Subject: Small linear servo actuator for clamps, valves and gripper fingers

Hello,

We build test fixtures and small handling machines. We need a linear servo actuator: a compact unit with a rod that goes out and in to positions sent by our controller. We expect to take 5,000 a year.

It must push and pull 100 N over a 27 mm stroke. A full stroke may take 4 s unloaded and 5 s at full force. At full force it moves up to 40% of the time. When the supply is cut, the rod must stay put under 100 N. It must know its position at power-up without a homing move. Our tooling guides the load sideways, but the rod itself may not twist more than 5°.

Units stand side by side, so width is at most 17 mm. Height is at most 37 mm without plugs, and length from the rear face to the rod's end, rod in, at most 70 mm. Mass is at most 55 g, because some units ride on moving arms.

Supply is 12 V, and the motor may draw 3.5 W at full force. Units are chained on an RS-485 bus with our 4-way Molex Micro-Latch leads, 2.0 mm pitch. They work from -10 to 40 °C among splashes and dust, to IP54.

Our tools screw into an M3 female thread in the rod. The underside needs three M2.5 threads in line, 12 mm apart. Our rear hinge has two M2.5 screws 9.5 mm apart, 0.9 mm below the rod's axis, and a key for a slot 2.2 mm wide and 0.5 mm deep across that axis.

I understand you have a machine shop and regular suppliers for castings, sheet metal, plastics, rubber, gears, springs, extrusions, plating, electronics and catalogue parts.

Regards

---

**1. What the rod asks of the drive**

The load cases are 100 N out, 100 N in, a blocked rod, and 100 N held with the power off. I limit the motor current so that a blocked rod gives about 135 N, and size the load path for that. The stroke is 27 mm, with 30 mm between the hard stops, so software stops the rod 1.5 mm before either one.

**2. Folding the motor over the rod**

- In line behind the rod, a motor 30 mm long with its brush cap would make a case of about 88 mm. The limit is 70.
- Beside the rod, a 12 mm motor and the rod's guides need well over 17 mm of width.
- Above the rod it fits. The motor's axis is 10.7 mm above the rod's: 4 mm of slider, 0.7 mm of air and 6 mm of motor.

A 16 mm motor with two 1 mm walls would already be 18 mm wide, so the motor is a 12 mm coreless one, 28.2 mm long. Its shaft points to the rear, where gears bring the drive down to the screw.

**3. A screw that holds with the power off**

A ball screw would run back under load and need a brake. A sliding screw with a 2.4 mm lead needs friction above 2.4/(π × 3.75) = 0.20 to hold, which greased brass on steel does not give. A 1.2 mm lead needs 0.10, and I expect about 0.15.

The price is efficiency, about 40%. At 100 N the screw needs 100 × 1.2/(2π × 0.4) = 48 mNm.

The screw is stainless 420, 4.2 mm outside, with a square thread cut on the lathe. It runs in a brass nut on the end of a hollow 6 mm rod, so the screw disappears into the rod's 4.5 mm bore when the rod is in. As a column free at one end it would buckle at π² × 200,000 × 5.8/(4 × 35²), about 2,300 N.

**4. Fifty to one in 8 mm of depth**

The motor turns at 19,300 rpm without load. A ratio of 50 gives 386 rpm and 7.7 mm/s, or 3.5 s a stroke.

- The train is 10:18, three times 10:21, and 10:30, at module 0.3.
- Four compound gears share two 1.2 mm pins. Each stage lies 1.5 mm behind the last, and the rear cover slopes to follow them.
- At 0.29 A the motor gives (0.29 − 0.04) × 5.8 = 1.45 mNm. With 65% through the gears the screw gets 47 mNm, which is 100 N within the rounding. At 0.38 A the same sum gives about 135 N.

The last pinion's teeth carry 48/4.5 = 10.7 N. In acetal that is about 10.7/(1.4 × 0.3 × 0.3) = 85 MPa of bending, too much. The later stages are therefore steel: tempered 42CrMo4 wheels, case-hardened 16MnCr5 pinions and output gear. The motor pinion and the first compound gear carry less than 2 N at rated force and are plastic.

**5. Thrust both ways through one bearing**

An MR104 ball bearing (4 × 10 × 4 mm) has a static rating of 272 N. Rated force is 0.37 of that and a blocked rod 0.50. Handbooks allow bores up to 12 mm only about 0.25 in pure thrust, 68 N, so a bearing with a higher thrust rating must replace it before release. The screw's collar and the output gear's hub clamp its inner ring.

- Pushing, the outer ring bears on a shoulder in the gear housing. With the unit mounted by its underside, four case screws carry the load on to the main case, the upper two 135 × 7.6/10.7/2 = 48 N each.
- Pulling, it bears on a 0.8 mm spring-steel retainer backed by the main case. The screw's thinnest section, 1.5 mm across beside the tail nut, then sees 135/1.77 = 76 MPa plus the nut's preload.

A bronze bush steadies the screw's tail.

**6. Keeping the rod from twisting**

The nut carries an acetal slider whose wings run between rails and keepers in the main case. Near the front both wings bear, and 64 mNm at a blocked rod over a 9 mm lever is 7 N on each. The channels need 0.6° of mould draft, so the fit is loosest with the rod in. There one wing alone meets its rail, with 64/3.85 = 17 N, and the screw takes the counterforce. The 0.1 mm under the wing allows 1.5° of twist each way, and the nut's 0.05 mm of play on the screw makes it about 2.2°.

**7. Position, bus and heat**

A counter on the motor would forget its place when switched off. A 10 kΩ potentiometer track under the nut does not. A bronze wiper on the slider reads it.

One four-layer board lies flat over the motor. It carries the controller, H-bridge, RS-485 transceiver and two bus sockets wired in parallel, for chaining. Two leads go to the motor and three to the track, and none of them flexes. A silicone cushion carries the push of a plug to the motor and the motor's heat to the board's thermistor. The winding takes 0.29² × 8 = 0.7 W at rated force.

**8. A light case that keeps splashes out**

The case is five mouldings in PA6-GF30, with walls about 1 mm thick. Aluminium with the same walls would weigh twice as much (2.7 against 1.36 g/cm³), and at 48 g the unit has only 7 g in hand.

The seams are stepped and lapped, without gaskets. The rod passes an O-ring in an acetal guide, pressed 0.1 mm oversize into a drilled seat so that seal drag does not shift it in the cold. Silicone seals the socket window to the board.

**9. Making it, at 5,000 a year**

- Case parts, slider, first gear, motor pinion, light guide: injection moulded. M2.5 blind inserts are moulded into the main case and rear cover. The guide's seat is drilled and the side screw's hole tapped afterwards.
- Steel gears: turned and hobbed. Each wheel is pressed on its pinion's knurl.
- Screw, nut, rod, rod tip, guide, tail bush: turned.
- Retainer and wiper: stamped. The wiper is then formed and gold plated.
- Label and cushion: die cut.
- Control board: etched, soldered by reflow, the bus sockets' pins by hand, and varnished.
- Bought: motor, bearing, gear pins, O-ring, sensor track, sockets and plugs, inserts, screws and tail nut.

**10. Assembly and service**

1. Bond the bearing in the gear housing, pass the screw through and lay in the retainer.
2. Build nut, slider, wiper, rod and tip, with thread locker, and run the nut on the screw.
3. Fit the motor with its bonded pinion, and two screws from the rear.
4. Push in the pins, stack and grease the gears, and tighten the tail nut.
5. Fit guide, seal and track in the main case and slide it over the drive.
6. Seal the board in the motor cover, lower the cover, and push in both plugs from the front.
7. Fit the front cap and its side screw.
8. Close the rear cover with six screws, calibrate and label.

Six screws open the gears for service. They also hold the main case and the motor cover, which must be kept together meanwhile. The board stays with its cover.

**11. Check against the brief**

| Target | Verdict |
|---|---|
| 100 N both ways | Open until the bearing is changed; then to be tested, as it rests on assumed efficiencies; the current limit leaves about a third in reserve |
| 27 mm stroke | Met, 30 between stops |
| 4 s unloaded | 3.5 s at the motor's free speed; the drag of gears and seal, above all at −10 °C, is to be tested |
| 5 s at full force | 4.2 s from (12 − 0.29 × 8) V of back-EMF; to be tested |
| 40% duty at full force, −10 to 40 °C | To be tested; I expect 50% to be possible |
| Hold without power | Expected; to be tested, also under vibration |
| Position at power-up | Met, the track covers all 30 mm |
| Twist up to 5° | To be tested; about 2.2° each way with the rod in, 4.5° from end to end, which leaves little for tolerances and wear: 0.02 mm more play uses it up, so the 0.1 mm under the wings must shrink |
| 17 × 37 mm | Met, 15 × 33.3 |
| 70 mm, rod in | Met, 62 |
| 55 g | Met, 48 |
| 3.5 W motor | 0.29 × 12 = 3.5 W, no margin, and the seal's drag comes on top; so the controller must lower the motor's voltage at full force: at 11 V, 0.29 A is 3.2 W and a stroke takes 4.7 s; to be tested |
| RS-485, Micro-Latch | Sockets met, 4 ways at 2.0 mm; bus to be tested. Their 2 A a pin feeds about five units at full force, so I must ask how long the chains are |
| M3, M2.5 and hinge slot | Met: M3 in the tip, three M2.5 12 mm apart, two 9.5 mm apart and 0.9 mm below the axis, slot 2.2 × 0.5 mm |
| IP54 | Open until the seams are sealed and the sockets covered; then to be tested |

Weak spots:

- The bus sockets stand open and the seams have no gaskets, so IP54 is the least certain target. The seams need sealant and the sockets covers, not in the model yet.
- Holding depends on thread friction, with only the gears' drag to help it. If it slips, a brake must be added.
- The force limit lives in the controller. The H-bridge's own trip is set higher and is only a backstop: at its 0.79 A the rod could give about 300 N, above the bearing's 272 N, so a second limit on the mean current is needed.
- Wear of the nut and the plastic gears is unproven; the buyer must say how many strokes to test for.

design.py (build123d, millimetres) builds the pieces and their assembly, and ends with product, the parts list, where each made piece names the folder of its shop programs. Its other words: bodies: what moves as one, the first standing still; joins: how the copies of a body hold; joints: a tree, each at 0 in the pose drawn; flexible: thin and springy; stops: copies that meet at the end of a range; couples: gears, screws, belts and cables; cables: drawn only; order: each copy with the way it comes from, and how far; show: about six seconds of the product at work; stands: false if it is held, hung or bolted down; mounted: what a wall, door or bench holds; set: formed after fitting; yearly: how many are made in a year; spec: the ratings, loads, sizes and flows of such a product; lead: screwed in along its way; drives: what moves each axis; tools: tool points with their payload; tolerances: datums, sizes and fits that matter, by piece. Part 1 of 2:

FILE: design.py
"""Linear servo actuator, 100 N: coreless motor, five spur stages, lead screw, potentiometer and bus board in one case.

X runs along the rod from the rear of the case, Z up from its bottom face; the label faces -Y.
"""

import math

from build123d import *


# ---- Case
LENGTH, HEIGHT, WIDTH = 57.5, 29.9, 15
HALF = WIDTH / 2
SIDES = (-1, 1)
DRAFT = 0.6
SHUT_OFF = 3                    # lean of the edges along which a mould's halves shut on each other
WALL = 1
EDGE = 0.5                      # chamfer on the outer edges
GAP = 0.1                       # play in the stepped seams
PILOT_PLAY = 0.05               # on each side of a spigot or peg
ROD_Z = 9.6
MOTOR_Z = 20.3
SEAM_Z = 14.4                   # main case to motor cover
REAR_TOP = 29.1                 # top face behind the socket boss

# ---- Seams, from the rear
LOW_SEAM_X, MID_SEAM_X, HIGH_SEAM_X = 7.1, 10.3, 8
LOW_STEP_Z, HIGH_STEP_Z = 4.4, 23.2
BROW_X, BROW_Z = 12.4, 25.1     # the motor cover laps over the gear housing
COVER_X, CASE_X, CAP_X = 14.4, 15.5, 52.8
SMALL_TONGUE_X, SMALL_TONGUE_Z, SMALL_TONGUE_T = 12.3, (19.4, 21.4), 0.75
WIDE_TONGUE_X, WIDE_TONGUE_Z, WIDE_TONGUE_T = 19.2, (4.8, 10.3), 0.85
LAP, LAP_T = 0.8, 0.7           # reach and thickness of the lips that lie behind the seams

# ---- Rear cover
HINGE_SLOT_W, HINGE_SLOT_DEPTH = 2.2, 0.5
BACK_TOP, BACK_FOOT = (3.6, 23.8), (1, 5)       # ends of the sloping back, (x, z)
HOOD_Z, SHOULDER_R, BACK_R = (4.3, 24.6), 1.2, 8
BULGE_X, BULGE_R = 1.8, (5.3, 6)                # cone that clears the output gear
NOTCH_R = 1.8
HINGE_SEAT_Z, HINGE_SEAT_R = 14.4, 1.8          # flat land between the notches
HINGE_Y, HINGE_Z = 4.75, 8.7                    # two M2.5 threads, level with the slot's floor, hold the hinge
SKIRT_Y = 6.05                                  # inside of the side walls below the screw's axis

# ---- Case screws: (height, x of the head's seat, length)
SCREW_D, SCREW_CLEAR, SCREW_PILOT = 1.6, 1.75, 1.25
SCREW_Y = 5.8
LOW_SCREW, MID_SCREW, TOP_SCREW = (2, 4.9, 16), (12.7, 2.9, 18), (27.3, 5.7, 12)
SCREW_BOSS_R = 1.55
SIDE_SCREW_X, SIDE_SCREW_Z, SIDE_HOLE_D = 55.2, 16.9, 1.9
SIDE_SEAT_Y, SIDE_SCREW_L, SIDE_HEAD_D = 4.8, 12, 3.35

# ---- Main case
FLOOR, TROUGH_Y = 1.7, 5.8
RAIL_Y, RAIL_TOP, RAIL_END = 3.05, 6, 49.7      # the slider's wings lie on the rails
KEEPER_Y, KEEPER_TOP, KEEPER_END = 4.3, 12.2, 52.4      # and the keepers hold them down
WAY_Y, WAY_Z = (3.85, 5.8), (3.5, 11.2)         # mouth of the way under each keeper; its draft closes it toward the front
CORING_X, CORING_Y, CORING_TOP = (22.5, 52.5), (4.1, 6.1), 2.6      # grooves under the ways
SADDLE_X, SADDLE_Y, SADDLE_TOP = 22.2, 6.1, 17
GATE_POCKET_W, GATE_POCKET_DEPTH = 2, 0.8       # in the gear housing, from the saddle's rear face, for the gate's vestige
LIP_Y = 6.4
KEY_X, KEY_Y, KEY_TOP = (22.2, 24.2), (6.05, 7), 21.8
KEY_LAP, KEY_LAP_Y = 0.4, 6.75                  # flanges behind the edges of the slot
LUG_Y, LUG_TOP = ((-6.4, -4.4), (0.3, 3.75)), 18.6
HOOK_Y, HOOK_FOOT = (5.1, 5.75), 9.8            # slot for the sensor's leads
POST_X, POST_TOP, HORN_Y = (50.6, 51.8), 21.6, 5.4          # post with a horn for the motor's leads
MOUNT_XS, MOUNT_BLOCK = (23, 35, 47), 6.4       # three M2.5 mounting threads in the bottom face
INSERT_D, INSERT_L, INSERT_THREAD_D, INSERT_THREAD_L = 3.5, 3.5, 2.5, 3     # closed, so that a long screw can't break through
INSERT_WAIST_D, INSERT_WAIST = 3.1, (1.3, 2.2)  # the plastic keys into it
LABEL_X, LABEL_Z, LABEL_SIZE, LABEL_R, LABEL_T = 37.7, 6.7, (29.6, 10), 1.2, 0.1
RECESS_SIZE, RECESS_R, RECESS_DEPTH = (31.4, 11.2), 1.4, 0.45

# ---- Motor cover and front cap
STEP_X = 27.7
BOSS_X = (16.75, 28.75)
BOSS_Y, BOSS_TOP, BOSS_R = 5.6, 33.3, 0.6
PAD_X, PAD_TOP = (35, 42.4), 30.5
CORNER, CORNER_R = 2, 1.5                       # the cap's top front corner
CAP_WALL, CAP_LAP = 0.8, 1.2
CAP_REBATE = 0.3                # height, at the front, of the rebate inside the cap's lower edges
LIGHT_T, LIGHT_W, LIGHT_TOP = 0.7, 4, 32.7
LIGHT_STEM_W, LIGHT_STEM_L = 3, 1.1             # through the cover, to just above the LED

# ---- Motor: 12 mm coreless, with a pilot and two M1.6 holes in its face
MOTOR_X, MOTOR_D, MOTOR_L = 15.6, 12, 28.2
MOTOR_PILOT_D, MOTOR_PILOT_L, MOTOR_SEAT_D = 6, 1.5, 6.04
MOTOR_SCREW_Y, MOTOR_SCREW_L, MOTOR_THREAD_L = 4.5, 4, 2.5
SHAFT_D, SHAFT_L, SHAFT_BORE = 1.5, 5.6, 1.54
SHAFT_FLAT, SHAFT_FLAT_L, SHAFT_BOND = 0.55, 3.2, 0.02      # the flat, from the axis; bond line in the pinion
BRUSH_CAP_D, BRUSH_CAP_L = 4, 1.95
TERMINAL_Y, TERMINAL_L, MOTOR_LEAD_D = 4.6, 2, 0.7

# ---- Gear train: 10:18, 10:21, 10:21, 10:21, 10:30 = 50:1
MODULE = 0.3
PINION_TEETH, FIRST_TEETH, WHEEL_TEETH, OUTPUT_TEETH = 10, 18, 21, 30
PRESSURE_ANGLE, SHIFT, BACKLASH = 20, 0.35, 0.02
TOPPING = 0.03                                  # off the pinions' tips, which leaves them 0.12 wide
PLATE_X, PLATE_Y = 13.3, 6.25                   # floor of the gear room; the motor plate stands inside the motor cover
GEAR_ROOM = 0.25                                # round the wheels
FIRST_GEAR_X, LEVEL = 11.8, 1.5                 # front face of the first gear; each stage lies one level further back
WHEEL_W, PINION_W, OUTPUT_W = 1.3, 1.65, 1.4
MOTOR_PINION_W, MOTOR_HUB_D, MOTOR_HUB_L = 1.5, 2.4, 0.7    # the hub keeps the teeth ahead of the second wheel's
WHEEL_BORE, WHEEL_PRESS, WHEEL_CHAMFER = 2.4, 0.025, 0.15
PIN_D, PIN_L, PIN_XS, PIN_BOSS_R = 1.2, 10, (3.6, 2.8), 1.45
GEAR_BORE, PIN_SEAT_D, PIN_FLOAT = 1.25, PIN_D, 0.2         # the pins are a push fit, shut in between two blind seats
FLOAT, REAR_FLOAT = 0.05, 0.15                  # end play before and behind each stack of gears
PIN_B_Y = 1.35
ROOM_Y = 6.55
POCKET_Y, POCKET_WALL = 4, 1.1                  # core pockets of the gear housing, which pilot the rear cover

# ---- Lead screw and its bearings
LEAD, SCREW_MAJOR, SCREW_MINOR = 1.2, 4.2, 3.3
SCREW_GROOVE, NUT_GROOVE, CREST_PLAY = 0.6, 0.63, 0.1
SCREW_CORE = 3.26                               # run-out and nose, just under the thread's root
COLLAR_D, COLLAR_L, RUN_OUT_L, SCREW_FRONT_L = 5, 0.6, 1.2, 36.3
NOSE_L, NOSE_CHAMFER = 0.9, 0.3                 # a plain nose leads the thread into the nut
# MR104: C 711 N, C0 272 N. The rated 100 N is 0.37 C0, and the current limit keeps a stall under 0.5 C0
BEARING_BORE, BEARING_D, BEARING_W, INNER_RING_D, OUTER_RING_BORE = 4, 10, 4, 5.9, 6.3
BEARING_BOSS_X, BEARING_BOSS_R, SHOULDER_D = 9.7, 6, 8.4
BEARING_BOND = 0.02                             # adhesive takes up the outer ring's play
BEARING_WINDOW = 3                              # in the boss, where the first gear passes
CORNER_POCKET, CORNER_POCKET_D = (5.4, 5.1), 1.8        # core the gear housing beside the bearing
RETAINER_T, RETAINER_R = 0.8, 0.5
RETAINER_HALF = [(4.3, -6.2), (6.45, -4.6), (6.45, -0.2), (3.3, 5.5)]    # from the axis; the corners clear the case screws
JOURNAL_D, JOURNAL_L, GEAR_SEAT_D, FLAT = 3.99, 3.7, 2.99, 1.26     # FLAT: from the axis
HUB_D, CENTRE_D = 4.8, 1.6                      # the output gear's hub; the centre hole in the screw's front end
UNDERCUT = (0.5, 0.1)                           # width and depth, at the collar
TAIL_THREAD_D, TAIL_PITCH, TAIL_NUT_T, TAIL_NUT_FLATS, TAIL_RELIEF_L = 2, 0.4, 1.6, 4, 1.1
NUT_POCKET_D, NUT_POCKET_L = 5, 0.5             # the tail nut is sunk in the output gear
TAIL_D, TAIL_X, TAIL_L = 1.5, 1.65, 1.3
BUSH_D, BUSH_BORE, BUSH_X, BUSH_L = 2.6, 1.6, 1.35, 1.3     # the tail's play takes up that of the rear cover's spigots
BUSH_PRESS, BUSH_EDGE = 0.03, 0.1

# ---- Rod, nut and guide
ROD_D, ROD_BORE, ROD_L = 6, 4.5, 38.7
FINE_PITCH = 0.5                                # at both ends of the rod
TRAVEL, STROKE, EXTENSION = 30, 27, 13.2        # between the stops; rated; as drawn
TIP_L, TIP_FLATS, TIP_CLOCK, TIP_CHAMFER = 2.4, 5.5, 16, 0.5
SPIGOT_D, SPIGOT_L, SPIGOT_RELIEF = 5, 6.2, (4.3, 1.1)
TIP_THREAD_D, TIP_THREAD_L, TIP_DRILL = 3, 5, (2.5, 6)      # M3 for the rod end
ROD_THREAD_L, ROD_TAP_L = 4.2, 7.2              # six turns in the nut are stronger than the tube
NUT_L, NUT_D, NUT_THREAD_L, NUT_RELIEF = 8, 7.4, 3.9, (6.1, 1.1)
NUT_CHAMFER = 0.4                               # where the screw enters
KNURL_D, SLIDER_L, SLIDER_R, SLIDER_Y = 6, 3, 4, 5.25
KEEL_Z, SLIDER_CHAMFER, SLIDE_PLAY = 5.7, 0.3, 0.1          # the keel carries the wiper
GUIDE_D, GUIDE_BORE, GUIDE_L = 8.4, 6.15, 3.9   # the bore closes to about 6.1 in the seat
GUIDE_PRESS, GUIDE_SEAT_L, ROD_HOLE_D = 0.1, 2.8, 7.2       # the guide's nose stands in the hole
DRILL_POINT = 118                               # of the seat's shoulder
SEAL_CORD, SEAL_GROOVE_D, SEAL_GROOVE = 0.8, 7.3, (1.2, 2.3)        # O-ring 6 x 0.8 in the middle of the guide

# ---- Position sensor
TRACK_X, TRACK_Y, TRACK_Z, TRACK_T = (19.6, 53.45), 2.9, 4, 0.6
EAR_X, EAR_Y, TRACK_PAD_X, TRACK_PAD_PITCH = 49.8, 5.35, 51.1, 0.8
WIPER_T, WIPER_W, WIPER_BASE, FINGER_ROOT = 0.08, 5, (0.1, 2.7), 3
FINGER_W, FINGER_Y, FINGER_DROP, FINGER_RISE, FINGER_R, FINGER_TAIL = 0.8, 1.3, 15, 45, 0.5, 0.7
FINGER_PRELOAD = 6                              # degrees that the fingers are bent further than they sit
PEG_D, PEG_Y, PEG_HEAD = 1, 1.3, (1.6, 0.3)

# ---- Board and connectors
BOARD_X, BOARD_Y, BOARD_Z, BOARD_T = (12.5, 55.2), 6.2, 26.7, 0.8
NECK_X, NECK_Y, LEDGE_Y = 19.1, 4.2, 5.2
BOARD_PEG_X, BOARD_PEG_Y, BOARD_HOLE_D = 14.8, 2.2, 1.2     # two pegs of the motor cover locate the board
RIB_XS, RIB_W = (23.2, 32, 45), 1
BUS_Y, BUS_PITCH, BUS_HOLE_D = 2.75, 2, 0.8     # Molex Micro-Latch 53253-0470
BUS_L, BUS_SIDES, BUS_H = 10, (-2.15, 1.5), 5.8
BUS_PLAY, BUS_LEAD_IN = 0.18, 0.3               # round the sockets at the foot of their window, which widens upward
INNER_X, INNER_YS = 50.6, (-3.4, 2.9)           # mouths of the motor's and the sensor's socket: JST SH, side entry
INNER_H, INNER_L, INNER_PITCH = 2.9, 4.25, 1
INNER_WALL, INNER_FLOOR, INNER_ROOM, INNER_KEY = 0.4, 1.2, (-1.05, 0.65), 1.15
PLUG_OUT, PLUG_PRESS = 2, 0.02
CUSHION_X, CUSHION_W, CUSHION_T, CUSHION_R = (16.7, 42.7), 3.2, 0.5, 0.6

# ---- Worked out from the sizes above
HINGE_SLOT_Z = [ROD_Z + s * HINGE_SLOT_W / 2 for s in SIDES]
LAP_Z = (HEIGHT - WALL - GAP - CAP_WALL, HEIGHT - WALL - GAP)
CASE_GATE = (SADDLE_Y - 0.55, SADDLE_TOP - 0.5)             # (y, z) on the hidden rear face of the saddle
GEAR_L = WHEEL_W + PINION_W
RETAINER_CORNERS = RETAINER_HALF + [(-u, v) for u, v in reversed(RETAINER_HALF)]
PIN_CENTRES = MODULE * (PINION_TEETH + WHEEL_TEETH) / 2
MOTOR_CENTRES = MODULE * (PINION_TEETH + FIRST_TEETH) / 2
FINAL_CENTRES = MODULE * (PINION_TEETH + OUTPUT_TEETH) / 2
MOTOR_AXIS, SCREW_AXIS = (0, MOTOR_Z), (0, ROD_Z)
PIN_B = (PIN_B_Y, ROD_Z + math.sqrt(FINAL_CENTRES**2 - PIN_B_Y**2))
_span = math.dist(MOTOR_AXIS, PIN_B)
_swing = math.atan2(PIN_B[1] - MOTOR_Z, PIN_B_Y) - math.acos((MOTOR_CENTRES**2 + _span**2 - PIN_CENTRES**2) / (2 * MOTOR_CENTRES * _span))
PIN_A = (MOTOR_CENTRES * math.cos(_swing), MOTOR_Z + MOTOR_CENTRES * math.sin(_swing))
GEAR_XS = [FIRST_GEAR_X - k * LEVEL for k in range(5)]      # front faces of the five wheels
RETAINER_X = CASE_X - RETAINER_T
BEARING_X = RETAINER_X - BEARING_W
OUTPUT_X = GEAR_XS[4] - OUTPUT_W
OUTPUT_L = BEARING_X - OUTPUT_X
OUTPUT_BORE = (GEAR_SEAT_D / 2 + 0.02, FLAT + 0.01)
TAIL_END, TAIL_SHOULDER, NUT_SEAT = (x - RETAINER_X for x in (TAIL_X, TAIL_X + TAIL_L, OUTPUT_X + NUT_POCKET_L))       # from the screw's collar
FLAT_END = -JOURNAL_L - GAP
POCKETS = (((POCKET_WALL, LOW_STEP_Z - POCKET_WALL), LOW_SEAM_X, PLATE_X), ((HIGH_STEP_Z + POCKET_WALL, REAR_TOP - POCKET_WALL), HIGH_SEAM_X, BROW_X - POCKET_WALL))
GUIDE_X = CASE_X + NUT_L + TRAVEL
GUIDE_CONE = 1 / math.tan(math.radians(DRILL_POINT / 2))    # length of the shoulder for each millimetre of radius
WING_Z = (RAIL_TOP + SLIDE_PLAY, WAY_Z[1] - (TRAVEL + SLIDER_L) * math.tan(math.radians(DRAFT)) - SLIDE_PLAY)
BOTTOM_INSERTS = [Plane((x, 0, 0), z_dir=(0, 0, -1)).location for x in MOUNT_XS]
HINGE_INSERTS = [Plane((HINGE_SLOT_DEPTH, s * HINGE_Y, HINGE_Z), z_dir=(-1, 0, 0)).location for s in SIDES]
MOTOR_SCREWS = [(s * MOTOR_SCREW_Y, MOTOR_Z) for s in SIDES]
BOARD_PEGS = [(BOARD_PEG_X, s * BOARD_PEG_Y) for s in SIDES]
NUT_X = CASE_X + EXTENSION
TIP_X = NUT_X + NUT_THREAD_L + ROD_L
BOARD_TOP = BOARD_Z + BOARD_T
BUS_X = sum(BOSS_X) / 2
BUS_WINDOW = (BUS_L + 2 * BUS_PLAY, 2 * (BUS_Y + BUS_SIDES[1] + BUS_PLAY))
WIPER_DROP = KEEL_Z - WIPER_T - TRACK_Z - TRACK_T
FINGER_L = (WIPER_DROP - (2 * FINGER_R + WIPER_T) * (1 - math.cos(math.radians(FINGER_DROP)))) / math.sin(math.radians(FINGER_DROP))
BASE = (Align.CENTER, Align.CENTER, Align.MIN)


def across(x):
    """Sketch plane square to the rod, with coordinates (y, z)."""
    return Plane.YZ.offset(x)


def level(z):
    """Level sketch plane, with coordinates (x, y)."""
    return Plane.XY.offset(z)


def on_axis(x, centre, turn=0):
    """Places a round piece with its z along the rod."""
    return across(x).location * Pos(*centre) * Rot(0, 0, turn)


def span(u, v, r=0, mode=Mode.ADD):
    """Rectangle between two pairs of limits in the open sketch."""
    with Locations((sum(u) / 2, sum(v) / 2)):
        size = abs(u[1] - u[0]), abs(v[1] - v[0])
        return RectangleRounded(*size, r, mode=mode) if r else Rectangle(*size, mode=mode)


def block(x, y, z, mode=Mode.ADD):
    """Box between three pairs of limits in the open part."""
    with Locations((sum(x) / 2, sum(y) / 2, sum(z) / 2)):
        return Box(abs(x[1] - x[0]), abs(y[1] - y[0]), abs(z[1] - z[0]), mode=mode)


def bore(d, x, *centres, mode=Mode.SUBTRACT):
    """Cylinders along the rod's direction at each (y, z) in the open part."""
    with Locations(*[across(x[0]).location * Pos(*c) for c in centres]):
        return Cylinder(d / 2, x[1] - x[0], align=BASE, mode=mode)


def lead_in(d, x, way, *centres, size=0.3):
    """Chamfers the mouths of bores that open at x and run on toward way."""
    with Locations(*[Plane((x, *c), z_dir=(way, 0, 0)) for c in centres]):
        return Cone(d / 2 + size, d / 2, size, align=BASE, mode=Mode.SUBTRACT)


def both(y):
    return -y, y


def pair(screw):
    """The (y, z) of a row of two case screws."""
    return [(s * SCREW_Y, screw[0]) for s in SIDES]


def pilot_end(screw):
    return screw[1] + screw[2] + 0.6


def lean(height, angle=DRAFT):
    return height * math.tan(math.radians(angle))


def rear_seam(play=0):
    """Corners (x, z) of the rear cover's stepped seam, from the bottom up."""
    low, high = LOW_STEP_Z - play, HIGH_STEP_Z + play
    return [(LOW_SEAM_X, low), (MID_SEAM_X, low + lean(MID_SEAM_X - LOW_SEAM_X, SHUT_OFF)), (MID_SEAM_X, high - lean(MID_SEAM_X - HIGH_SEAM_X, SHUT_OFF)), (HIGH_SEAM_X, high)]


def small_tongue(play=0):
    """Corners (x, z) of the tongue on that seam, from the bottom up."""
    low, high, tip = SMALL_TONGUE_Z[0] - play, SMALL_TONGUE_Z[1] + play, SMALL_TONGUE_X + play
    taper = lean(tip - MID_SEAM_X, SHUT_OFF)
    return [(MID_SEAM_X, low), (tip, low + taper), (tip, high - taper), (MID_SEAM_X, high)]


def rear_section():
    """Outline shared by the gear housing and the rear cover."""
    with BuildSketch(across(CASE_X)) as section:
        span(both(HALF), (0, REAR_TOP))
        chamfer(section.vertices(), EDGE)
    return section.sketch


def upper_section(top):
    """Outline shared by the motor cover and the front cap, as points (y, z)."""
    y = HALF - lean(top - SEAM_Z)
    half = [(HALF, SEAM_Z), (y + lean(EDGE), top - EDGE), (y - EDGE, top)]
    return half + [(-u, v) for u, v in reversed(half)]


def tip_radius(count):
    """Pinions are shifted out and topped, wheels shifted in."""
    return MODULE * (count / 2 + 1) + (MODULE * SHIFT - TOPPING if count == PINION_TEETH else -MODULE * SHIFT)


def teeth(count, shift):
    """Involute spur gear outline with a tooth on +X."""
    alpha, pitch_r = math.radians(PRESSURE_ANGLE), MODULE * count / 2
    base_r, tip_r, root_r = pitch_r * math.cos(alpha), tip_radius(count), pitch_r - MODULE * (1.25 - shift)
    involute = lambda r: math.tan(a := math.acos(min(1, base_r / r))) - a
    half = (MODULE * (math.pi / 2 + 2 * shift * math.tan(alpha)) - BACKLASH) / (2 * pitch_r) + involute(pitch_r)
    foot_r = max(base_r, root_r)
    radii = [foot_r + (tip_r - foot_r) * (k / 4) ** 1.5 for k in range(5)]
    polar = lambda r, a: (r * math.cos(a), r * math.sin(a))
    with BuildSketch() as gear:
        with BuildLine():
            for k in range(count):
                mid, step = 2 * math.pi * k / count, 2 * math.pi / count
                flanks = [[polar(r, mid + s * (half - involute(r))) for r in radii] for s in SIDES]
                root = half - involute(foot_r)
                for s, flank in zip(SIDES, flanks):
                    Spline(flank)
                    if root_r < base_r:
                        Line(polar(root_r, mid + s * root), flank[0])
                ThreePointArc(flanks[0][-1], polar(tip_r, mid), flanks[1][-1])
                ThreePointArc(polar(root_r, mid + root), polar(root_r, mid + step / 2), polar(root_r, mid + step - root))
        make_face()
    return gear.sketch


def thread_turn(diameters, width):
    """One right-hand turn of a square groove, centred on z = 0 at +X."""
    with BuildPart() as turn:
        with BuildLine() as path:
            Helix(LEAD, LEAD, sum(diameters) / 4)
        with BuildSketch(Plane.XZ):
            span([d / 2 for d in diameters], both(width / 2))
        sweep(path=path.line, is_frenet=True)
    return turn.part


def turned(points):
    """Half section (radius, z) of a round piece, ready to revolve about Z."""
    with BuildSketch(Plane.XZ) as section:
        Polygon(*points, align=None)
    return section.sketch


# ---------------------------------------------------------------- case mouldings

def insert_body():
    """Outside of a threaded insert, with its mouth on z = 0."""
    r, waist = INSERT_D / 2, INSERT_WAIST_D / 2
    with BuildPart() as body:
        revolve(turned([(0, 0), (0, -INSERT_L), (r, -INSERT_L), (r, -INSERT_WAIST[1]), (waist, -INSERT_WAIST[1]), (waist, -INSERT_WAIST[0]), (r, -INSERT_WAIST[0]), (r, 0)]), Axis.Z)
    return body.part


def slider_ways():
    """The two channels in which the slider's wings run."""
    with BuildPart() as ways:
        with BuildSketch(across(CASE_X)):
            for s in SIDES:
                span([s * y for y in WAY_Y], WAY_Z)
        extrude(amount=GUIDE_X - CASE_X, taper=DRAFT)
    return ways.part


def make_main_case(machined=True):
    with BuildPart() as case:
        block((CASE_X, LENGTH), both(HALF), (0, SEAM_Z))
        chamfer([e for e in case.edges() if e.center().X > CASE_X + 1 and e.center().Z < SEAM_Z - 1], EDGE)
        # Trough for the nut, open to the rear and the top
        with BuildSketch(level(SEAM_Z)):
            span((0, GUIDE_X + 0.2), both(TROUGH_Y))
        extrude(amount=SEAM_Z - FLOOR, dir=(0, 0, -1), taper=DRAFT, mode=Mode.SUBTRACT)
        # Rails and keepers, between which the slider can neither turn nor lift
        back, under = KEEPER_Y + 0.3, WING_Z[1] - 0.2
        bank = [(RAIL_Y - lean(RAIL_TOP - FLOOR), FLOOR), (LIP_Y, FLOOR), (LIP_Y, KEEPER_TOP), (KEEPER_Y, KEEPER_TOP), (KEEPER_Y, under), (back, under), (back, RAIL_TOP), (RAIL_Y, RAIL_TOP)]
        with BuildSketch(across(CASE_X)):
            Polygon(*bank, align=None)
            mirror(about=Plane.YZ)
        extrude(amount=GUIDE_X + 0.3 - CASE_X)
        add(slider_ways(), mode=Mode.SUBTRACT)
        block((RAIL_END, GUIDE_X), both(back), (TRACK_Z - GAP, RAIL_TOP), Mode.SUBTRACT)
        block((KEEPER_END, GUIDE_X), both(HOOK_Y[1]), (under, KEEPER_TOP), Mode.SUBTRACT)
        # The sensor's leads are hooked behind the end of the far keeper
        block((RAIL_END, GUIDE_X), HOOK_Y, (HOOK_FOOT, KEEPER_TOP), Mode.SUBTRACT)
        # Rib behind which the retainer lies, and blocks that hold the mounting inserts and carry the sensor track
        block((CASE_X, CASE_X + WALL), both(RAIL_Y + 0.3), (FLOOR, TRACK_Z))
        for x in MOUNT_XS:
            block((x - MOUNT_BLOCK / 2, x + MOUNT_BLOCK / 2), both(RAIL_Y + 0.3), (FLOOR, TRACK_Z))
        with Locations(*BOTTOM_INSERTS):
            add(insert_body(), mode=Mode.SUBTRACT)
        with Locations(*[(x, 0, INSERT_L) for x in MOUNT_XS]):
            Cylinder(INSERT_WAIST_D / 2, TRACK_Z - INSERT_L, align=BASE, mode=Mode.SUBTRACT)    # the core holds each insert on its pin
        # The upper screw bosses rise into a saddle for the motor
        with BuildSketch(level(KEEPER_TOP)):
            for s in SIDES:
                span((CASE_X - 1, SADDLE_X), (s * KEEPER_Y, s * SADDLE_Y))
        extrude(amount=SADDLE_TOP - KEEPER_TOP, taper=DRAFT)
        for s, end in zip(SIDES, (LENGTH - CAP_WALL, CAP_X)):
            block((CASE_X, end - GAP), (s * TROUGH_Y, s * LIP_Y), (SEAM_Z, SEAM_Z + LAP))
        block((GUIDE_X + 0.2, LENGTH - CAP_WALL - GAP), (-LIP_Y, LUG_Y[1][1]), (SEAM_Z, SEAM_Z + LAP))
        block((0, CASE_X), both(HALF), (0, HEIGHT), Mode.SUBTRACT)
        bore(MOTOR_D + 2 * GAP, (CASE_X, SADDLE_X), MOTOR_AXIS)
        # Lead-in for the slider, on the rails and between the keepers
        with BuildSketch(Plane.XZ):
            Polygon((CASE_X, RAIL_TOP - EDGE), (CASE_X + EDGE, RAIL_TOP), (CASE_X, RAIL_TOP), align=None)
        extrude(amount=KEEPER_Y, both=True, mode=Mode.SUBTRACT)
        with BuildSketch(level(under)):
            with Locations((CASE_X, 0)):
                Trapezoid(2 * (KEEPER_Y + SLIDER_CHAMFER), EDGE, 45, rotation=-90, align=(Align.CENTER, Align.MIN))
        extrude(amount=SADDLE_TOP - under, mode=Mode.SUBTRACT)
        for screw in (LOW_SCREW, MID_SCREW):
            bore(SCREW_PILOT, (CASE_X, pilot_end(screw)), *pair(screw))
            lead_in(SCREW_PILOT, CASE_X, 1, *pair(screw), size=0.2)
        # Keys that stand in the motor cover's slots, with flanges that close them from behind
        for lap, outer in ((-GAP, KEY_Y[1]), (KEY_LAP, KEY_LAP_Y)):
            with BuildSketch(level(SEAM_Z)):
                for s in SIDES:
                    span((KEY_X[0] - lap, KEY_X[1] + lap), (s * KEY_Y[0], s * outer))
            extrude(amount=KEY_TOP + lap - SEAM_Z, taper=DRAFT)
        # The motor's leads lie on this post, between its horn and the motor cover, well above the slider
        with BuildSketch(level(KEEPER_TOP)):
            span(POST_X, (-LIP_Y, -KEEPER_Y))
        extrude(amount=POST_TOP - KEEPER_TOP, taper=DRAFT)
        block(POST_X, (-HALF, -HORN_Y), (MOTOR_Z - MOTOR_LEAD_D, POST_TOP), Mode.SUBTRACT)
        # Lugs for the side screw: one tapped M1.6, one with a clearance hole and a wall behind the cap's seam
        with BuildSketch(level(SEAM_Z)):
            for y in LUG_Y:
                span((GUIDE_X + 0.2, LENGTH - CAP_WALL - GAP), y)
            span((sum(POST_X) / 2, SIDE_SCREW_X), (-LIP_Y, -TROUGH_Y))
        extrude(amount=LUG_TOP - SEAM_Z, taper=DRAFT)
        for y, d in zip(LUG_Y, (SCREW_D + 0.1, SCREW_D if machined else SCREW_PILOT)):
            with Locations(Plane((SIDE_SCREW_X, y[0], SIDE_SCREW_Z), z_dir=(0, 1, 0))):
                Cylinder(d / 2, y[1] - y[0], align=BASE, mode=Mode.SUBTRACT)
        # Seat of the rod guide, drilled from the rear
        bore(ROD_HOLE_D, (GUIDE_X, LENGTH), SCREW_AXIS)
        if machined:
            bore(GUIDE_D, (GUIDE_X, GUIDE_X + GUIDE_SEAT_L), SCREW_AXIS)
            lead_in(GUIDE_D, GUIDE_X + 0.1, 1, SCREW_AXIS, size=0.25)
            with Locations(on_axis(GUIDE_X + GUIDE_SEAT_L, SCREW_AXIS)):
                Cone(GUIDE_D / 2, 0, GUIDE_CONE * GUIDE_D / 2, align=BASE, mode=Mode.SUBTRACT)
        # The front wall and the banks under the ways are cored from below
        with BuildSketch(level(0)):
            for s in SIDES:
                span((GUIDE_X + WALL + 0.1, LENGTH - WALL), (s * 0.6, s * TROUGH_Y), 0.4)
        extrude(amount=ROD_Z - GUIDE_D / 2 - WALL, taper=DRAFT, mode=Mode.SUBTRACT)
        with BuildSketch(level(0)):
            for s in SIDES:
                span(CORING_X, [s * y for y in CORING_Y], 0.4)
        extrude(amount=CORING_TOP, taper=DRAFT, mode=Mode.SUBTRACT)
        # Label recesses, and seats that pilot the gear housing's tongues
        for s in SIDES:
            with BuildSketch(Plane((LABEL_X, s * HALF, LABEL_Z), x_dir=(1, 0, 0), z_dir=(0, -s, 0))):
                RectangleRounded(*RECESS_SIZE, RECESS_R)
            extrude(amount=RECESS_DEPTH, taper=45, mode=Mode.SUBTRACT)
            block((CASE_X, WIDE_TONGUE_X + GAP), (s * (HALF - WIDE_TONGUE_T - PILOT_PLAY), s * HALF), (WIDE_TONGUE_Z[0] - PILOT_PLAY, WIDE_TONGUE_Z[1] + PILOT_PLAY), Mode.SUBTRACT)
    return case.part


def make_gear_housing():
    with BuildPart() as housing:
        extrude(rear_section(), CASE_X - LOW_SEAM_X, dir=(-1, 0, 0), taper=DRAFT)
        with BuildSketch(Plane.XZ):
            Polygon((LOW_SEAM_X, 0), (CASE_X, 0), (CASE_X, SEAM_Z - GAP), (COVER_X, SEAM_Z - GAP), (COVER_X, BROW_Z - GAP), (BROW_X, BROW_Z - GAP),
                    (BROW_X, REAR_TOP), (HIGH_SEAM_X, REAR_TOP), *reversed(rear_seam(GAP)), align=None)
        extrude(amount=WIDTH, both=True, mode=Mode.INTERSECT)
        # Motor plate, which backs the motor cover's seam, with the motor's seat and a ledge under the board's neck
        block((COVER_X, CASE_X - 2 * GAP), both(PLATE_Y), (SEAM_Z - GAP, BROW_Z - GAP))
        block((BROW_X, COVER_X), both(PLATE_Y), (BROW_Z - GAP, BROW_Z + LAP - 2 * GAP))
        block((BROW_X, COVER_X), both(NECK_Y), (BROW_Z - GAP, BOARD_Z))
        block((COVER_X, MOTOR_X), both(MOTOR_D / 2), (MOTOR_Z - MOTOR_PILOT_D / 2, MOTOR_Z + MOTOR_PILOT_D / 2))
        # Pocket in which the vestige of the main case's gate stands free
        with BuildSketch(across(CASE_X - GATE_POCKET_DEPTH)):
            with Locations((CASE_GATE[0] + GATE_POCKET_W / 2, CASE_GATE[1])):
                SlotCenterToCenter(GATE_POCKET_W, GATE_POCKET_W)
        extrude(amount=MOTOR_X - CASE_X + GATE_POCKET_DEPTH, mode=Mode.SUBTRACT)
        # Gear room; its walls thicken behind the rear cover's tongues
        with BuildSketch(across(MID_SEAM_X)):
            span(both(ROOM_Y), (MID_SCREW[0] + SCREW_BOSS_R, SMALL_TONGUE_Z[0] - LAP + 2 * GAP))
            span(both(PLATE_Y - GAP), (MID_SCREW[0] + SCREW_BOSS_R, HIGH_STEP_Z - LAP))
            span(both(ROOM_Y - GAP - LAP_T), (MOTOR_Z, HIGH_STEP_Z + GAP))
        extrude(amount=PLATE_X - MID_SEAM_X, mode=Mode.SUBTRACT)
        block((HIGH_SEAM_X, MID_SEAM_X), both(ROOM_Y - GAP - LAP_T), (MOTOR_Z, HIGH_STEP_Z + GAP), Mode.SUBTRACT)
        # Lips behind the steps of the rear seam
        for s in SIDES:
            block((LOW_SEAM_X + GAP, MID_SEAM_X), (s * (SKIRT_Y - GAP - LAP_T), s * (SKIRT_Y - GAP)), (LOW_STEP_Z - GAP, LOW_STEP_Z + LAP))
            block((HIGH_SEAM_X + GAP, MID_SEAM_X), (s * (ROOM_Y - GAP - LAP_T), s * (ROOM_Y - GAP)), (HIGH_STEP_Z - LAP, HIGH_STEP_Z + GAP))
        # Bearing boss; its shoulder gives way to the first two gears
        bore(2 * BEARING_BOSS_R, (BEARING_BOSS_X, PLATE_X), SCREW_AXIS, mode=Mode.ADD)
        bore(2 * (tip_radius(WHEEL_TEETH) + GEAR_ROOM), (BEARING_BOSS_X, BEARING_X), PIN_B)
        with BuildSketch(on_axis(BEARING_BOSS_X, SCREW_AXIS, math.degrees(math.atan2(PIN_A[1] - ROD_Z, PIN_A[0])))):
            span((0, BEARING_BOSS_R + 1), both(BEARING_WINDOW / 2))
        extrude(amount=FIRST_GEAR_X + GEAR_ROOM - BEARING_BOSS_X, mode=Mode.SUBTRACT)
        bore(2 * (tip_radius(FIRST_TEETH) + GEAR_ROOM), (BEARING_BOSS_X, FIRST_GEAR_X + GEAR_ROOM), PIN_A)
        # Seats of the gear pins
        for centre, x, face in zip((PIN_A, PIN_B), PIN_XS, GEAR_XS):
            with BuildSketch(across(face + FLOAT)):
                with Locations(centre):
                    Circle(PIN_BOSS_R)
                with Locations(SCREW_AXIS):
                    Circle((BEARING_D + BEARING_BOND) / 2, mode=Mode.SUBTRACT)
            extrude(amount=PLATE_X - face - FLOAT)
            bore(PIN_SEAT_D, (face, x + PIN_L), centre)
            lead_in(PIN_SEAT_D, face + FLOAT, 1, centre, size=0.15)
        # Bearing seat with its shoulder, and the recess of the retainer
        bore(SHOULDER_D, (BEARING_BOSS_X, CASE_X), SCREW_AXIS)
        bore(BEARING_D + BEARING_BOND, (BEARING_X, CASE_X), SCREW_AXIS)
        lead_in(BEARING_D + BEARING_BOND, RETAINER_X, -1, SCREW_AXIS)
        extrude(on_axis(RETAINER_X, SCREW_AXIS) * retainer_outline(GAP), RETAINER_T, mode=Mode.SUBTRACT)
        bore(SCREW_CLEAR + 0.5, (RETAINER_X, CASE_X), *pair(MID_SCREW))
        with BuildSketch(across(CASE_X)):
            with Locations(*[(s * CORNER_POCKET[0], CORNER_POCKET[1]) for s in SIDES]):
                Circle(CORNER_POCKET_D / 2)
        extrude(amount=CASE_X - MID_SEAM_X - WALL, dir=(-1, 0, 0), taper=DRAFT, mode=Mode.SUBTRACT)
        # The motor's pilot, and its two screws, which also clock it
        bore(MOTOR_SEAT_D, (PLATE_X, MOTOR_X), MOTOR_AXIS)
        lead_in(MOTOR_SEAT_D, MOTOR_X, -1, MOTOR_AXIS)
        bore(SCREW_CLEAR, (PLATE_X, MOTOR_X), *MOTOR_SCREWS)
        for z, mouth, floor in POCKETS:
            with BuildSketch(across(mouth)):
                span(both(POCKET_Y), z, 0.5)
            extrude(amount=floor - mouth, taper=DRAFT, mode=Mode.SUBTRACT)
        # Tongues into the main case, blind seats for the rear cover's
        with BuildSketch(across(CASE_X)):
            for s in SIDES:
                span((s * (HALF - WIDE_TONGUE_T), s * HALF), WIDE_TONGUE_Z)
        extrude(amount=WIDE_TONGUE_X - CASE_X, taper=DRAFT)
        for s in SIDES:
            with BuildSketch(Plane.XZ.offset(s * HALF)):
                Polygon(*small_tongue(GAP), align=None)
            extrude(amount=-s * (SMALL_TONGUE_T + PILOT_PLAY), mode=Mode.SUBTRACT)
        bore(SCREW_CLEAR, (0, CASE_X), *pair(LOW_SCREW), *pair(MID_SCREW), *pair(TOP_SCREW))
    return housing.part


def back_profile(inset=0):
    """Side view of the rear cover's sloping back, inset for the room inside."""
    slot, (low, high) = HINGE_SLOT_Z, HOOD_Z
    with BuildSketch(Plane.XZ) as profile:
        with BuildLine():
            Polyline((0, slot[0]), (0, slot[1]), BACK_TOP, (BACK_TOP[0] + WALL, high), (CASE_X, high), (CASE_X, low), (BULGE_X, low), BACK_FOOT)
            RadiusArc(BACK_FOOT, (0, slot[0]), BACK_R)
        make_face()
    return profile.sketch.moved(Pos(inset, 0, 0))


def make_rear_cover():
    with BuildPart() as hood:
        with BuildSketch(across(CASE_X)):
            span(both(HALF), HOOD_Z, SHOULDER_R)
        extrude(amount=CASE_X, dir=(-1, 0, 0), taper=DRAFT)
        extrude(back_profile(), WIDTH, both=True, mode=Mode.INTERSECT)
    with BuildPart() as room:
        with BuildSketch(across(MID_SEAM_X)):
            span(both(ROOM_Y), (LOW_STEP_Z + 1.1, HIGH_STEP_Z + 0.2), 0.2)
        extrude(amount=MID_SEAM_X, dir=(-1, 0, 0), taper=DRAFT)
        with BuildSketch(across(MID_SEAM_X)):
            with Locations(SCREW_AXIS):
                Circle(tip_radius(OUTPUT_TEETH) + GEAR_ROOM + GAP)
        extrude(amount=MID_SEAM_X - OUTPUT_X + 0.4, dir=(-1, 0, 0), taper=DRAFT)
        extrude(back_profile(BUSH_X), WIDTH, both=True, mode=Mode.INTERSECT)
        # Bosses of the middle screws, the pins, the tail bush and the hinge's inserts stay standing
        with BuildSketch(across(BUSH_X)):
            boss_r = SCREW_BOSS_R + lean(MID_SEAM_X - BUSH_X)
            with Locations(*pair(MID_SCREW)):
                Circle(boss_r)
            for s in SIDES:
                span((s * SCREW_Y, s * HALF), (MID_SCREW[0] - boss_r, MID_SCREW[0] + boss_r))
        extrude(amount=MID_SEAM_X - BUSH_X, taper=DRAFT, mode=Mode.SUBTRACT)
        bore(2 * NOTCH_R + 2, (0, MID_SCREW[1] + 0.9), *pair(MID_SCREW))
        bore(2 * PIN_BOSS_R, (0, GEAR_XS[2] - GEAR_L - REAR_FLOAT), PIN_A)
        bore(2 * PIN_BOSS_R, (0, GEAR_XS[3] - GEAR_L - REAR_FLOAT), PIN_B)
        block((0, BUSH_X + BUSH_L), both(NUT_POCKET_D / 2), (ROD_Z - BUSH_D / 2 - WALL, ROD_Z + BUSH_D / 2 + WALL), Mode.SUBTRACT)
        with BuildSketch(across(0)):
            for s in SIDES:
                span((s * (HINGE_Y - INSERT_D / 2 - WALL), s * HALF), (0, MID_SCREW[0]))
            with Locations(SCREW_AXIS):
                Circle(NUT_POCKET_D / 2, mode=Mode.SUBTRACT)
        extrude(amount=HINGE_SLOT_DEPTH + INSERT_L, mode=Mode.SUBTRACT)
    with BuildPart() as cover:
        extrude(rear_section(), CASE_X - LOW_SCREW[1], dir=(-1, 0, 0), taper=DRAFT)
        with BuildSketch(Plane.XZ):
            Polygon((LOW_SCREW[1] + EDGE, 0), (CASE_X, 0), (CASE_X, REAR_TOP), (TOP_SCREW[1] + EDGE, REAR_TOP), (TOP_SCREW[1], REAR_TOP - EDGE),
                    (TOP_SCREW[1], ROD_Z), (LOW_SCREW[1], ROD_Z), (LOW_SCREW[1], EDGE), align=None)
        extrude(amount=WIDTH, both=True, mode=Mode.INTERSECT)
        add(hood.part)
        with BuildSketch(Plane.XZ) as seat:
            span((0, MID_SCREW[1]), (ROD_Z, HINGE_SEAT_Z))
            fillet(seat.vertices().group_by(Axis.X)[0].sort_by(Axis.Y)[-1], HINGE_SEAT_R)
        extrude(amount=SCREW_Y - NOTCH_R + 0.5, both=True)
        with Locations(across(BULGE_X).location * Pos(*SCREW_AXIS)):
            Cone(*BULGE_R, LOW_SCREW[1] - BULGE_X, align=BASE)
        # Stepped seam with its tongue
        with BuildSketch(Plane.XZ):
            Polygon((LOW_SEAM_X, -1), (LENGTH, -1), (LENGTH, HEIGHT), (HIGH_SEAM_X, HEIGHT), *reversed(rear_seam()), align=None)
            Polygon(*small_tongue(), align=None, mode=Mode.SUBTRACT)
        extrude(amount=WIDTH, both=True, mode=Mode.SUBTRACT)
        block((MID_SEAM_X, CASE_X), both(HALF - SMALL_TONGUE_T), SMALL_TONGUE_Z, Mode.SUBTRACT)
        add(room.part, mode=Mode.SUBTRACT)
        block((LOW_SEAM_X, MID_SEAM_X), both(SKIRT_Y), (LOW_STEP_Z, ROD_Z), Mode.SUBTRACT)
        bore(2 * BEARING_BOSS_R + 3 * GAP, (BEARING_BOSS_X - GAP, MID_SEAM_X), SCREW_AXIS)
        # Spigots that pilot in the gear housing's pockets
        for z, mouth, _ in POCKETS:
            with BuildSketch(across(mouth)):
                span(both(POCKET_Y - PILOT_PLAY), (z[0] + PILOT_PLAY, z[1] - PILOT_PLAY), 0.5)
            extrude(amount=0.6, taper=10)
        # Seats of the pins and the tail bush
        for centre, x in zip((PIN_A, PIN_B), PIN_XS):
            bore(PIN_SEAT_D, (x - PIN_FLOAT, MID_SEAM_X), centre)
        lead_in(PIN_SEAT_D, GEAR_XS[2] - GEAR_L - REAR_FLOAT, -1, PIN_A, size=0.2)
        lead_in(PIN_SEAT_D, GEAR_XS[3] - GEAR_L - REAR_FLOAT, -1, PIN_B, size=0.2)
        bore(BUSH_D, (BUSH_X, MID_SEAM_X), SCREW_AXIS)
        lead_in(BUSH_D, BUSH_X + BUSH_L, -1, SCREW_AXIS, size=0.2)
        # Slot that keys the hinge, and the inserts to which it is screwed
        block((-1, HINGE_SLOT_DEPTH), both(HALF), HINGE_SLOT_Z, Mode.SUBTRACT)
        bore(INSERT_D, (-1, HINGE_SLOT_DEPTH), *[(s * HINGE_Y, HINGE_Z) for s in SIDES])
        with Locations(*HINGE_INSERTS):
            add(insert_body(), mode=Mode.SUBTRACT)
        # Notches for the middle screws' heads, screw holes
        with BuildSketch(across(-1)):
            with Locations(*[(s * (SCREW_Y + 2), MID_SCREW[0] + 0.2) for s in SIDES]):
                SlotCenterToCenter(4, 2 * NOTCH_R)
        extrude(amount=MID_SCREW[1] + 1, mode=Mode.SUBTRACT)
        bore(SCREW_CLEAR, (0, CASE_X), *pair(LOW_SCREW), *pair(MID_SCREW), *pair(TOP_SCREW))
    return cover.part


def key_rebate():
    """Room inside the motor cover in which the main case's keys lap its slots."""
    with BuildPart() as rebate:
        with BuildSketch(level(SEAM_Z)):
            span((KEY_X[0] - KEY_LAP - GAP, KEY_X[1] + KEY_LAP + GAP), both(KEY_LAP_Y + GAP))
        extrude(amount=KEY_TOP + KEY_LAP + GAP - SEAM_Z, taper=DRAFT)
    return rebate.part


def slot_profile():
    """Side view of the upright slots."""
    with BuildSketch(Plane.XZ) as profile:
        with Locations((sum(KEY_X) / 2, SEAM_Z)):
            Trapezoid(KEY_X[1] - KEY_X[0], KEY_TOP - SEAM_Z, 90 - DRAFT, align=(Align.CENTER, Align.MIN))
    return profile.sketch


def make_motor_cover():
    with BuildPart() as cover:
        for x, top in (((BROW_X, STEP_X), REAR_TOP), ((STEP_X, CAP_X), HEIGHT)):
            with BuildSketch(across(x[0])):
                Polygon(*upper_section(top), align=None)
            extrude(amount=x[1] - x[0])
        with BuildPart() as pad:
            with BuildSketch(across(PAD_X[0] - EDGE)):
                Polygon(*upper_section(PAD_TOP), align=None)
            extrude(amount=PAD_X[1] - PAD_X[0] + 2 * EDGE)
            with BuildSketch(Plane.XZ):
                rise = PAD_TOP - HEIGHT
                Polygon((PAD_X[0] - EDGE, HEIGHT - EDGE), (PAD_X[1] + EDGE, HEIGHT - EDGE), (PAD_X[1] - rise, PAD_TOP), (PAD_X[0] + rise, PAD_TOP), align=None)
            extrude(amount=WIDTH, both=True, mode=Mode.INTERSECT)
        block((BROW_X, COVER_X), both(HALF), (SEAM_Z, BROW_Z), Mode.SUBTRACT)
        # Room for the motor and the board; the pad clears the H-bridge
        for x, top in (((BROW_X, BOSS_X[1]), REAR_TOP), ((BOSS_X[1], CAP_X), HEIGHT), ((PAD_X[0] + WALL, PAD_X[1] - WALL), PAD_TOP)):
            with BuildSketch(across(x[0])):
                with Locations((0, SEAM_Z)):
                    Trapezoid(WIDTH - 2 * WALL, top - WALL - SEAM_Z, 90 - DRAFT, align=(Align.CENTER, Align.MIN))
            extrude(amount=x[1] - x[0], mode=Mode.SUBTRACT)
        # Socket boss; a skirt carries its window down to the board, on which it is sealed
        with BuildSketch(level(REAR_TOP)):
            span(BOSS_X, both(BOSS_Y), BOSS_R)
        extrude(amount=BOSS_TOP - REAR_TOP, taper=DRAFT)
        block((BOSS_X[0] - EDGE, BOSS_X[1]), both(BOSS_Y), (BOARD_TOP, REAR_TOP - WALL))
        with BuildSketch(Plane((BUS_X, 0, REAR_TOP - WALL))) as window:
            Rectangle(*BUS_WINDOW)
        extrude(window.sketch, BOSS_TOP - REAR_TOP + WALL, taper=-DRAFT, mode=Mode.SUBTRACT)
        extrude(window.sketch, BOARD_TOP - REAR_TOP + WALL, mode=Mode.SUBTRACT)
        with BuildSketch(Plane((BUS_X, 0, BOARD_TOP))):
            Rectangle(*[size + 2 * BUS_LEAD_IN for size in BUS_WINDOW])
        extrude(amount=BUS_LEAD_IN, taper=45, mode=Mode.SUBTRACT)
        # Pegs that locate the board
        with Locations(*[Plane((*c, REAR_TOP - WALL), z_dir=(0, 0, -1)) for c in BOARD_PEGS]):
            peg, shoulder, end = BOARD_HOLE_D / 2 - PILOT_PLAY, REAR_TOP - WALL - BOARD_TOP, REAR_TOP - WALL - BOARD_Z
            add(revolve(turned([(0, 0), (WALL, 0), (WALL, shoulder), (peg, shoulder), (peg, end - 0.3), (peg - 0.3, end), (0, end)]), Axis.Z, mode=Mode.PRIVATE))
        block((BOSS_X[1], BOSS_X[1] + LIGHT_T + GAP), both((LIGHT_STEM_W + GAP) / 2), (HEIGHT - WALL, HEIGHT), Mode.SUBTRACT)
        for s in SIDES:
            # Boss of a top screw, and ribs that hold the board down
            inner, foot = s * BUS_WINDOW[1] / 2, BROW_Z + LAP - GAP
            with BuildSketch(across(BROW_X)):
                Polygon((inner, REAR_TOP - WALL), (inner, foot + BUS_LEAD_IN), (inner + s * BUS_LEAD_IN, foot), (s * (HALF - WALL), foot), (s * (HALF - WALL), REAR_TOP - WALL), align=None)
            extrude(amount=NECK_X - 0.2 - BROW_X, dir=(1, 0, 0))
            for x in RIB_XS:
                block((x - RIB_W / 2, x + RIB_W / 2), (s * LEDGE_Y, s * (HALF - WALL)), (BOARD_TOP, (REAR_TOP if x < STEP_X else HEIGHT) - WALL))
        bore(SCREW_PILOT, (BROW_X, pilot_end(TOP_SCREW)), *pair(TOP_SCREW))
        lead_in(SCREW_PILOT, BROW_X, 1, *pair(TOP_SCREW), size=0.2)
        # Tongue under the front cap
        block((CAP_X - WALL, CAP_X), both(NECK_Y), (LAP_Z[0], HEIGHT - WALL))
        block((CAP_X, CAP_X + CAP_LAP), both(NECK_Y), LAP_Z)
        # Slots, with a rebate inside in which the main case's keys lap them
        add(key_rebate(), mode=Mode.SUBTRACT)
        extrude(slot_profile(), WIDTH, both=True, mode=Mode.SUBTRACT)
    return cover.part


def cap_profile(wall):
    """Side view of the front cap, or of the room inside it."""
    front, top, cut = LENGTH - min(wall, CAP_WALL), HEIGHT - wall, CORNER - wall / 2
    with BuildSketch(Plane.XZ) as profile:
        Polygon((CAP_X, 0), (front, 0), (front, top - cut), (front - cut, top + 0.01), (CAP_X, top + 0.01), align=None)
        fillet([v for v in profile.vertices() if v.X > CAP_X + GAP and v.Y > SEAM_Z], CORNER_R)
    return profile.sketch

def cap_mouth():
    """Wedge that opens the cap's underside; it widens toward the rear, where it leads the cap over the main case's lips."""
    with BuildPart() as mouth:
        with BuildSketch(across(LENGTH - CAP_WALL)):
            span((WALL - HALF, LUG_Y[1][1] + PILOT_PLAY), (SEAM_Z, SEAM_Z + CAP_REBATE))
        extrude(amount=LENGTH - CAP_WALL - CAP_X, dir=(-1, 0, 0), taper=-SHUT_OFF)
    return mouth.part


def make_front_cap():
    with BuildPart() as room:
        with BuildSketch(across(CAP_X)):
            with Locations((0, SEAM_Z - WALL)):
                Trapezoid(WIDTH - 2 * WALL + 0.04, HEIGHT - SEAM_Z, 90 - DRAFT, align=(Align.CENTER, Align.MIN))
        extrude(amount=LENGTH - CAP_X, taper=DRAFT)
        extrude(cap_profile(WALL), WIDTH, both=True, mode=Mode.INTERSECT)
        # Ledges for the board's front end and the boss of the side screw stay standing
        for s in SIDES:
            block((CAP_X + WALL, LENGTH), (s * LEDGE_Y, s * HALF), (BOARD_Z - WALL, HEIGHT), Mode.SUBTRACT)
        block((CAP_X, BOARD_X[1] + GAP), both(BOARD_Y + GAP), (BOARD_Z, BOARD_TOP + GAP))
        with BuildSketch(across(LENGTH)):
            span((LUG_Y[1][1], HALF), (SEAM_Z - WALL, SIDE_SCREW_Z + 2.5))
        extrude(amount=LENGTH - CAP_X, dir=(-1, 0, 0), taper=DRAFT, mode=Mode.SUBTRACT)
    with BuildPart() as cap:
        with BuildSketch(across(CAP_X)):
            Polygon(*upper_section(HEIGHT), align=None)
        extrude(amount=LENGTH - CAP_X, taper=DRAFT)
        extrude(cap_profile(0), WIDTH, both=True, mode=Mode.INTERSECT)
        with BuildSketch(level(SEAM_Z)):
            with Locations(*[(LENGTH, s * HALF) for s in SIDES]):
                Rectangle(EDGE * 1.6, EDGE * 1.6, rotation=45)
        extrude(amount=HEIGHT, mode=Mode.SUBTRACT)
        # The edge chamfer runs on round the top corner
        side = HALF - lean(HEIGHT - SEAM_Z) - EDGE
        with Locations(*[Plane((LENGTH - CORNER / 2, s * side, HEIGHT - CORNER / 2), z_dir=(1, s * math.sqrt(2), 1)) for s in SIDES]):
            Cylinder(3 * CORNER, CORNER, align=BASE, mode=Mode.SUBTRACT)
        add(room.part, mode=Mode.SUBTRACT)
        add(cap_mouth(), mode=Mode.SUBTRACT)
        # Tongues that back the seam with the motor cover
        for s, foot in zip(SIDES, (LUG_TOP + 2 * GAP, SEAM_Z + LAP + GAP)):
            outer = HALF - WALL - lean(BOARD_Z - SEAM_Z) - PILOT_PLAY
            block((CAP_X - LAP, CAP_X), (s * (outer - LAP_T), s * outer), (foot, BOARD_Z - WALL))
            with BuildSketch(across(LENGTH - CAP_WALL)):
                span((s * (outer - LAP_T - lean(LENGTH - CAP_WALL - CAP_X)), s * (HALF - WALL / 2)), (foot, BOARD_Z - WALL + GAP))
            extrude(amount=LENGTH - CAP_WALL - CAP_X, dir=(-1, 0, 0), taper=DRAFT)
        with Locations(Plane((SIDE_SCREW_X, HALF, SIDE_SCREW_Z), z_dir=(0, 1, 0))):
            CounterBoreHole(SIDE_HOLE_D / 2, SIDE_HEAD_D / 2, HALF - SIDE_SEAT_Y)
    return cap.part


def make_light_guide():
    """Natural, translucent nylon carries the LED's light up the front of the socket boss; origin at the foot of the boss."""
    with BuildPart() as guide:
        with BuildSketch(Plane.XZ):
            with BuildLine():
                top = LIGHT_TOP - HEIGHT
                back = Polyline((LIGHT_T / 2, top), (0, top), (0, 0), (LIGHT_T, 0), (LIGHT_T, 0.5))
                RadiusArc(back @ 1, back @ 0, -7.5)
            make_face()
        extrude(amount=LIGHT_W / 2, both=True)
        block((0, LIGHT_T), both(LIGHT_STEM_W / 2), (-LIGHT_STEM_L, 0))
    return guide.part


def make_label():
    with BuildPart() as label:
        with BuildSketch():
            RectangleRounded(*LABEL_SIZE, LABEL_R)
        extrude(amount=LABEL_T)
    return label.part


# ---------------------------------------------------------------- gears; z runs toward the front

def d_bore(radius, flat):
    """Round bore with a flat on +X."""
    with BuildSketch() as section:
        Circle(radius)
        span((flat, 2 * radius), both(radius), mode=Mode.SUBTRACT)
    return section.sketch


def make_motor_pinion():
    """The shaft's flat drives it; adhesive keeps it in place, so that no press loads the motor's bearings."""
    with BuildPart() as pinion:
        Cylinder(MOTOR_HUB_D / 2, MOTOR_HUB_L, align=BASE)
        extrude(level(MOTOR_HUB_L) * teeth(PINION_TEETH, SHIFT), MOTOR_PINION_W)
        extrude(d_bore(SHAFT_D / 2 + SHAFT_BOND, SHAFT_FLAT + SHAFT_BOND), MOTOR_HUB_L + MOTOR_PINION_W, mode=Mode.SUBTRACT)
    return pinion.part


def make_first_gear():
    with BuildPart() as gear:
        extrude(teeth(FIRST_TEETH, -SHIFT), WHEEL_W)
        extrude(teeth(PINION_TEETH, SHIFT), -PINION_W)
        Hole(GEAR_BORE / 2)
    return gear.part


def make_stage_wheel():
    with BuildPart() as wheel:
        extrude(teeth(WHEEL_TEETH, -SHIFT), WHEEL_W)
        Hole(WHEEL_BORE / 2)
        Cone(WHEEL_BORE / 2 + WHEEL_CHAMFER, WHEEL_BORE / 2, WHEEL_CHAMFER, align=BASE, mode=Mode.SUBTRACT)
    return wheel.part


def make_stage_pinion():
    """Its knurled shank is pressed into a stage wheel. The knurl is drawn plain."""
    with BuildPart() as pinion:
        Cylinder((WHEEL_BORE + WHEEL_PRESS) / 2, WHEEL_W, align=BASE)
        chamfer(pinion.edges().sort_by(Axis.Z)[-1], 0.1)
        extrude(teeth(PINION_TEETH, SHIFT), -PINION_W)
        Hole(GEAR_BORE / 2)
    return pinion.part


def make_output_gear():
    """Its hub clamps the bearing's inner ring against the screw's collar; the D bore carries the torque."""
    with BuildPart() as gear:
        Cylinder(HUB_D / 2, OUTPUT_L, align=BASE)
        chamfer(gear.edges().sort_by(Axis.Z)[-1], 0.1)
        extrude(teeth(OUTPUT_TEETH, -SHIFT), OUTPUT_W)
        extrude(d_bore(*OUTPUT_BORE), OUTPUT_L, mode=Mode.SUBTRACT)
        Cylinder(NUT_POCKET_D / 2, NUT_POCKET_L, align=BASE, mode=Mode.SUBTRACT)
    return gear.part


# ---------------------------------------------------------------- screw, nut and rod

def make_lead_screw():
    """Origin on the collar's face, where the bearing sits."""
    major, core, collar, journal, seat = SCREW_MAJOR / 2, SCREW_CORE / 2, COLLAR_D / 2, JOURNAL_D / 2, GEAR_SEAT_D / 2
    tail, thread, relief = TAIL_D / 2, TAIL_THREAD_D / 2, NUT_SEAT + TAIL_RELIEF_L
    start, end = COLLAR_L + RUN_OUT_L, SCREW_FRONT_L - NOSE_L
    with BuildPart() as screw:
        revolve(turned([(0, 0), (major, 0), (major, end - start - major + core), (core, end - start), (0, end - start)]), Axis.Z)
        with Locations(*[(0, 0, k * LEAD - start) for k in range(round(SCREW_FRONT_L / LEAD) + 1)]):
            add(thread_turn((SCREW_MINOR, SCREW_MAJOR + 0.4), SCREW_GROOVE), mode=Mode.SUBTRACT)
    with BuildPart() as shaft:
        revolve(turned([(0, TAIL_END), (tail - 0.15, TAIL_END), (tail, TAIL_END + 0.15), (tail, TAIL_SHOULDER), (thread, TAIL_SHOULDER + thread - tail), (thread, NUT_SEAT),
                        (tail, NUT_SEAT), (tail, relief), (seat - 0.2, relief), (seat, relief + 0.2), (seat, -JOURNAL_L), (journal - 0.3, -JOURNAL_L), (journal, 0.3 - JOURNAL_L),
                        (journal, -UNDERCUT[0]), (journal - UNDERCUT[1], -UNDERCUT[0]), (journal - UNDERCUT[1], 0), (collar, 0), (collar, COLLAR_L), (core, COLLAR_L), (core, start), (0, start)]), Axis.Z)
        with Locations((0, 0, start)):
            add(screw.part)
        revolve(turned([(0, end), (core, end), (core, SCREW_FRONT_L - NOSE_CHAMFER), (core - NOSE_CHAMFER, SCREW_FRONT_L), (CENTRE_D / 2, SCREW_FRONT_L), (0, SCREW_FRONT_L - CENTRE_D / 2)]), Axis.Z)
        block((FLAT, major), both(major), (NUT_SEAT, FLAT_END), Mode.SUBTRACT)
    return shaft.part
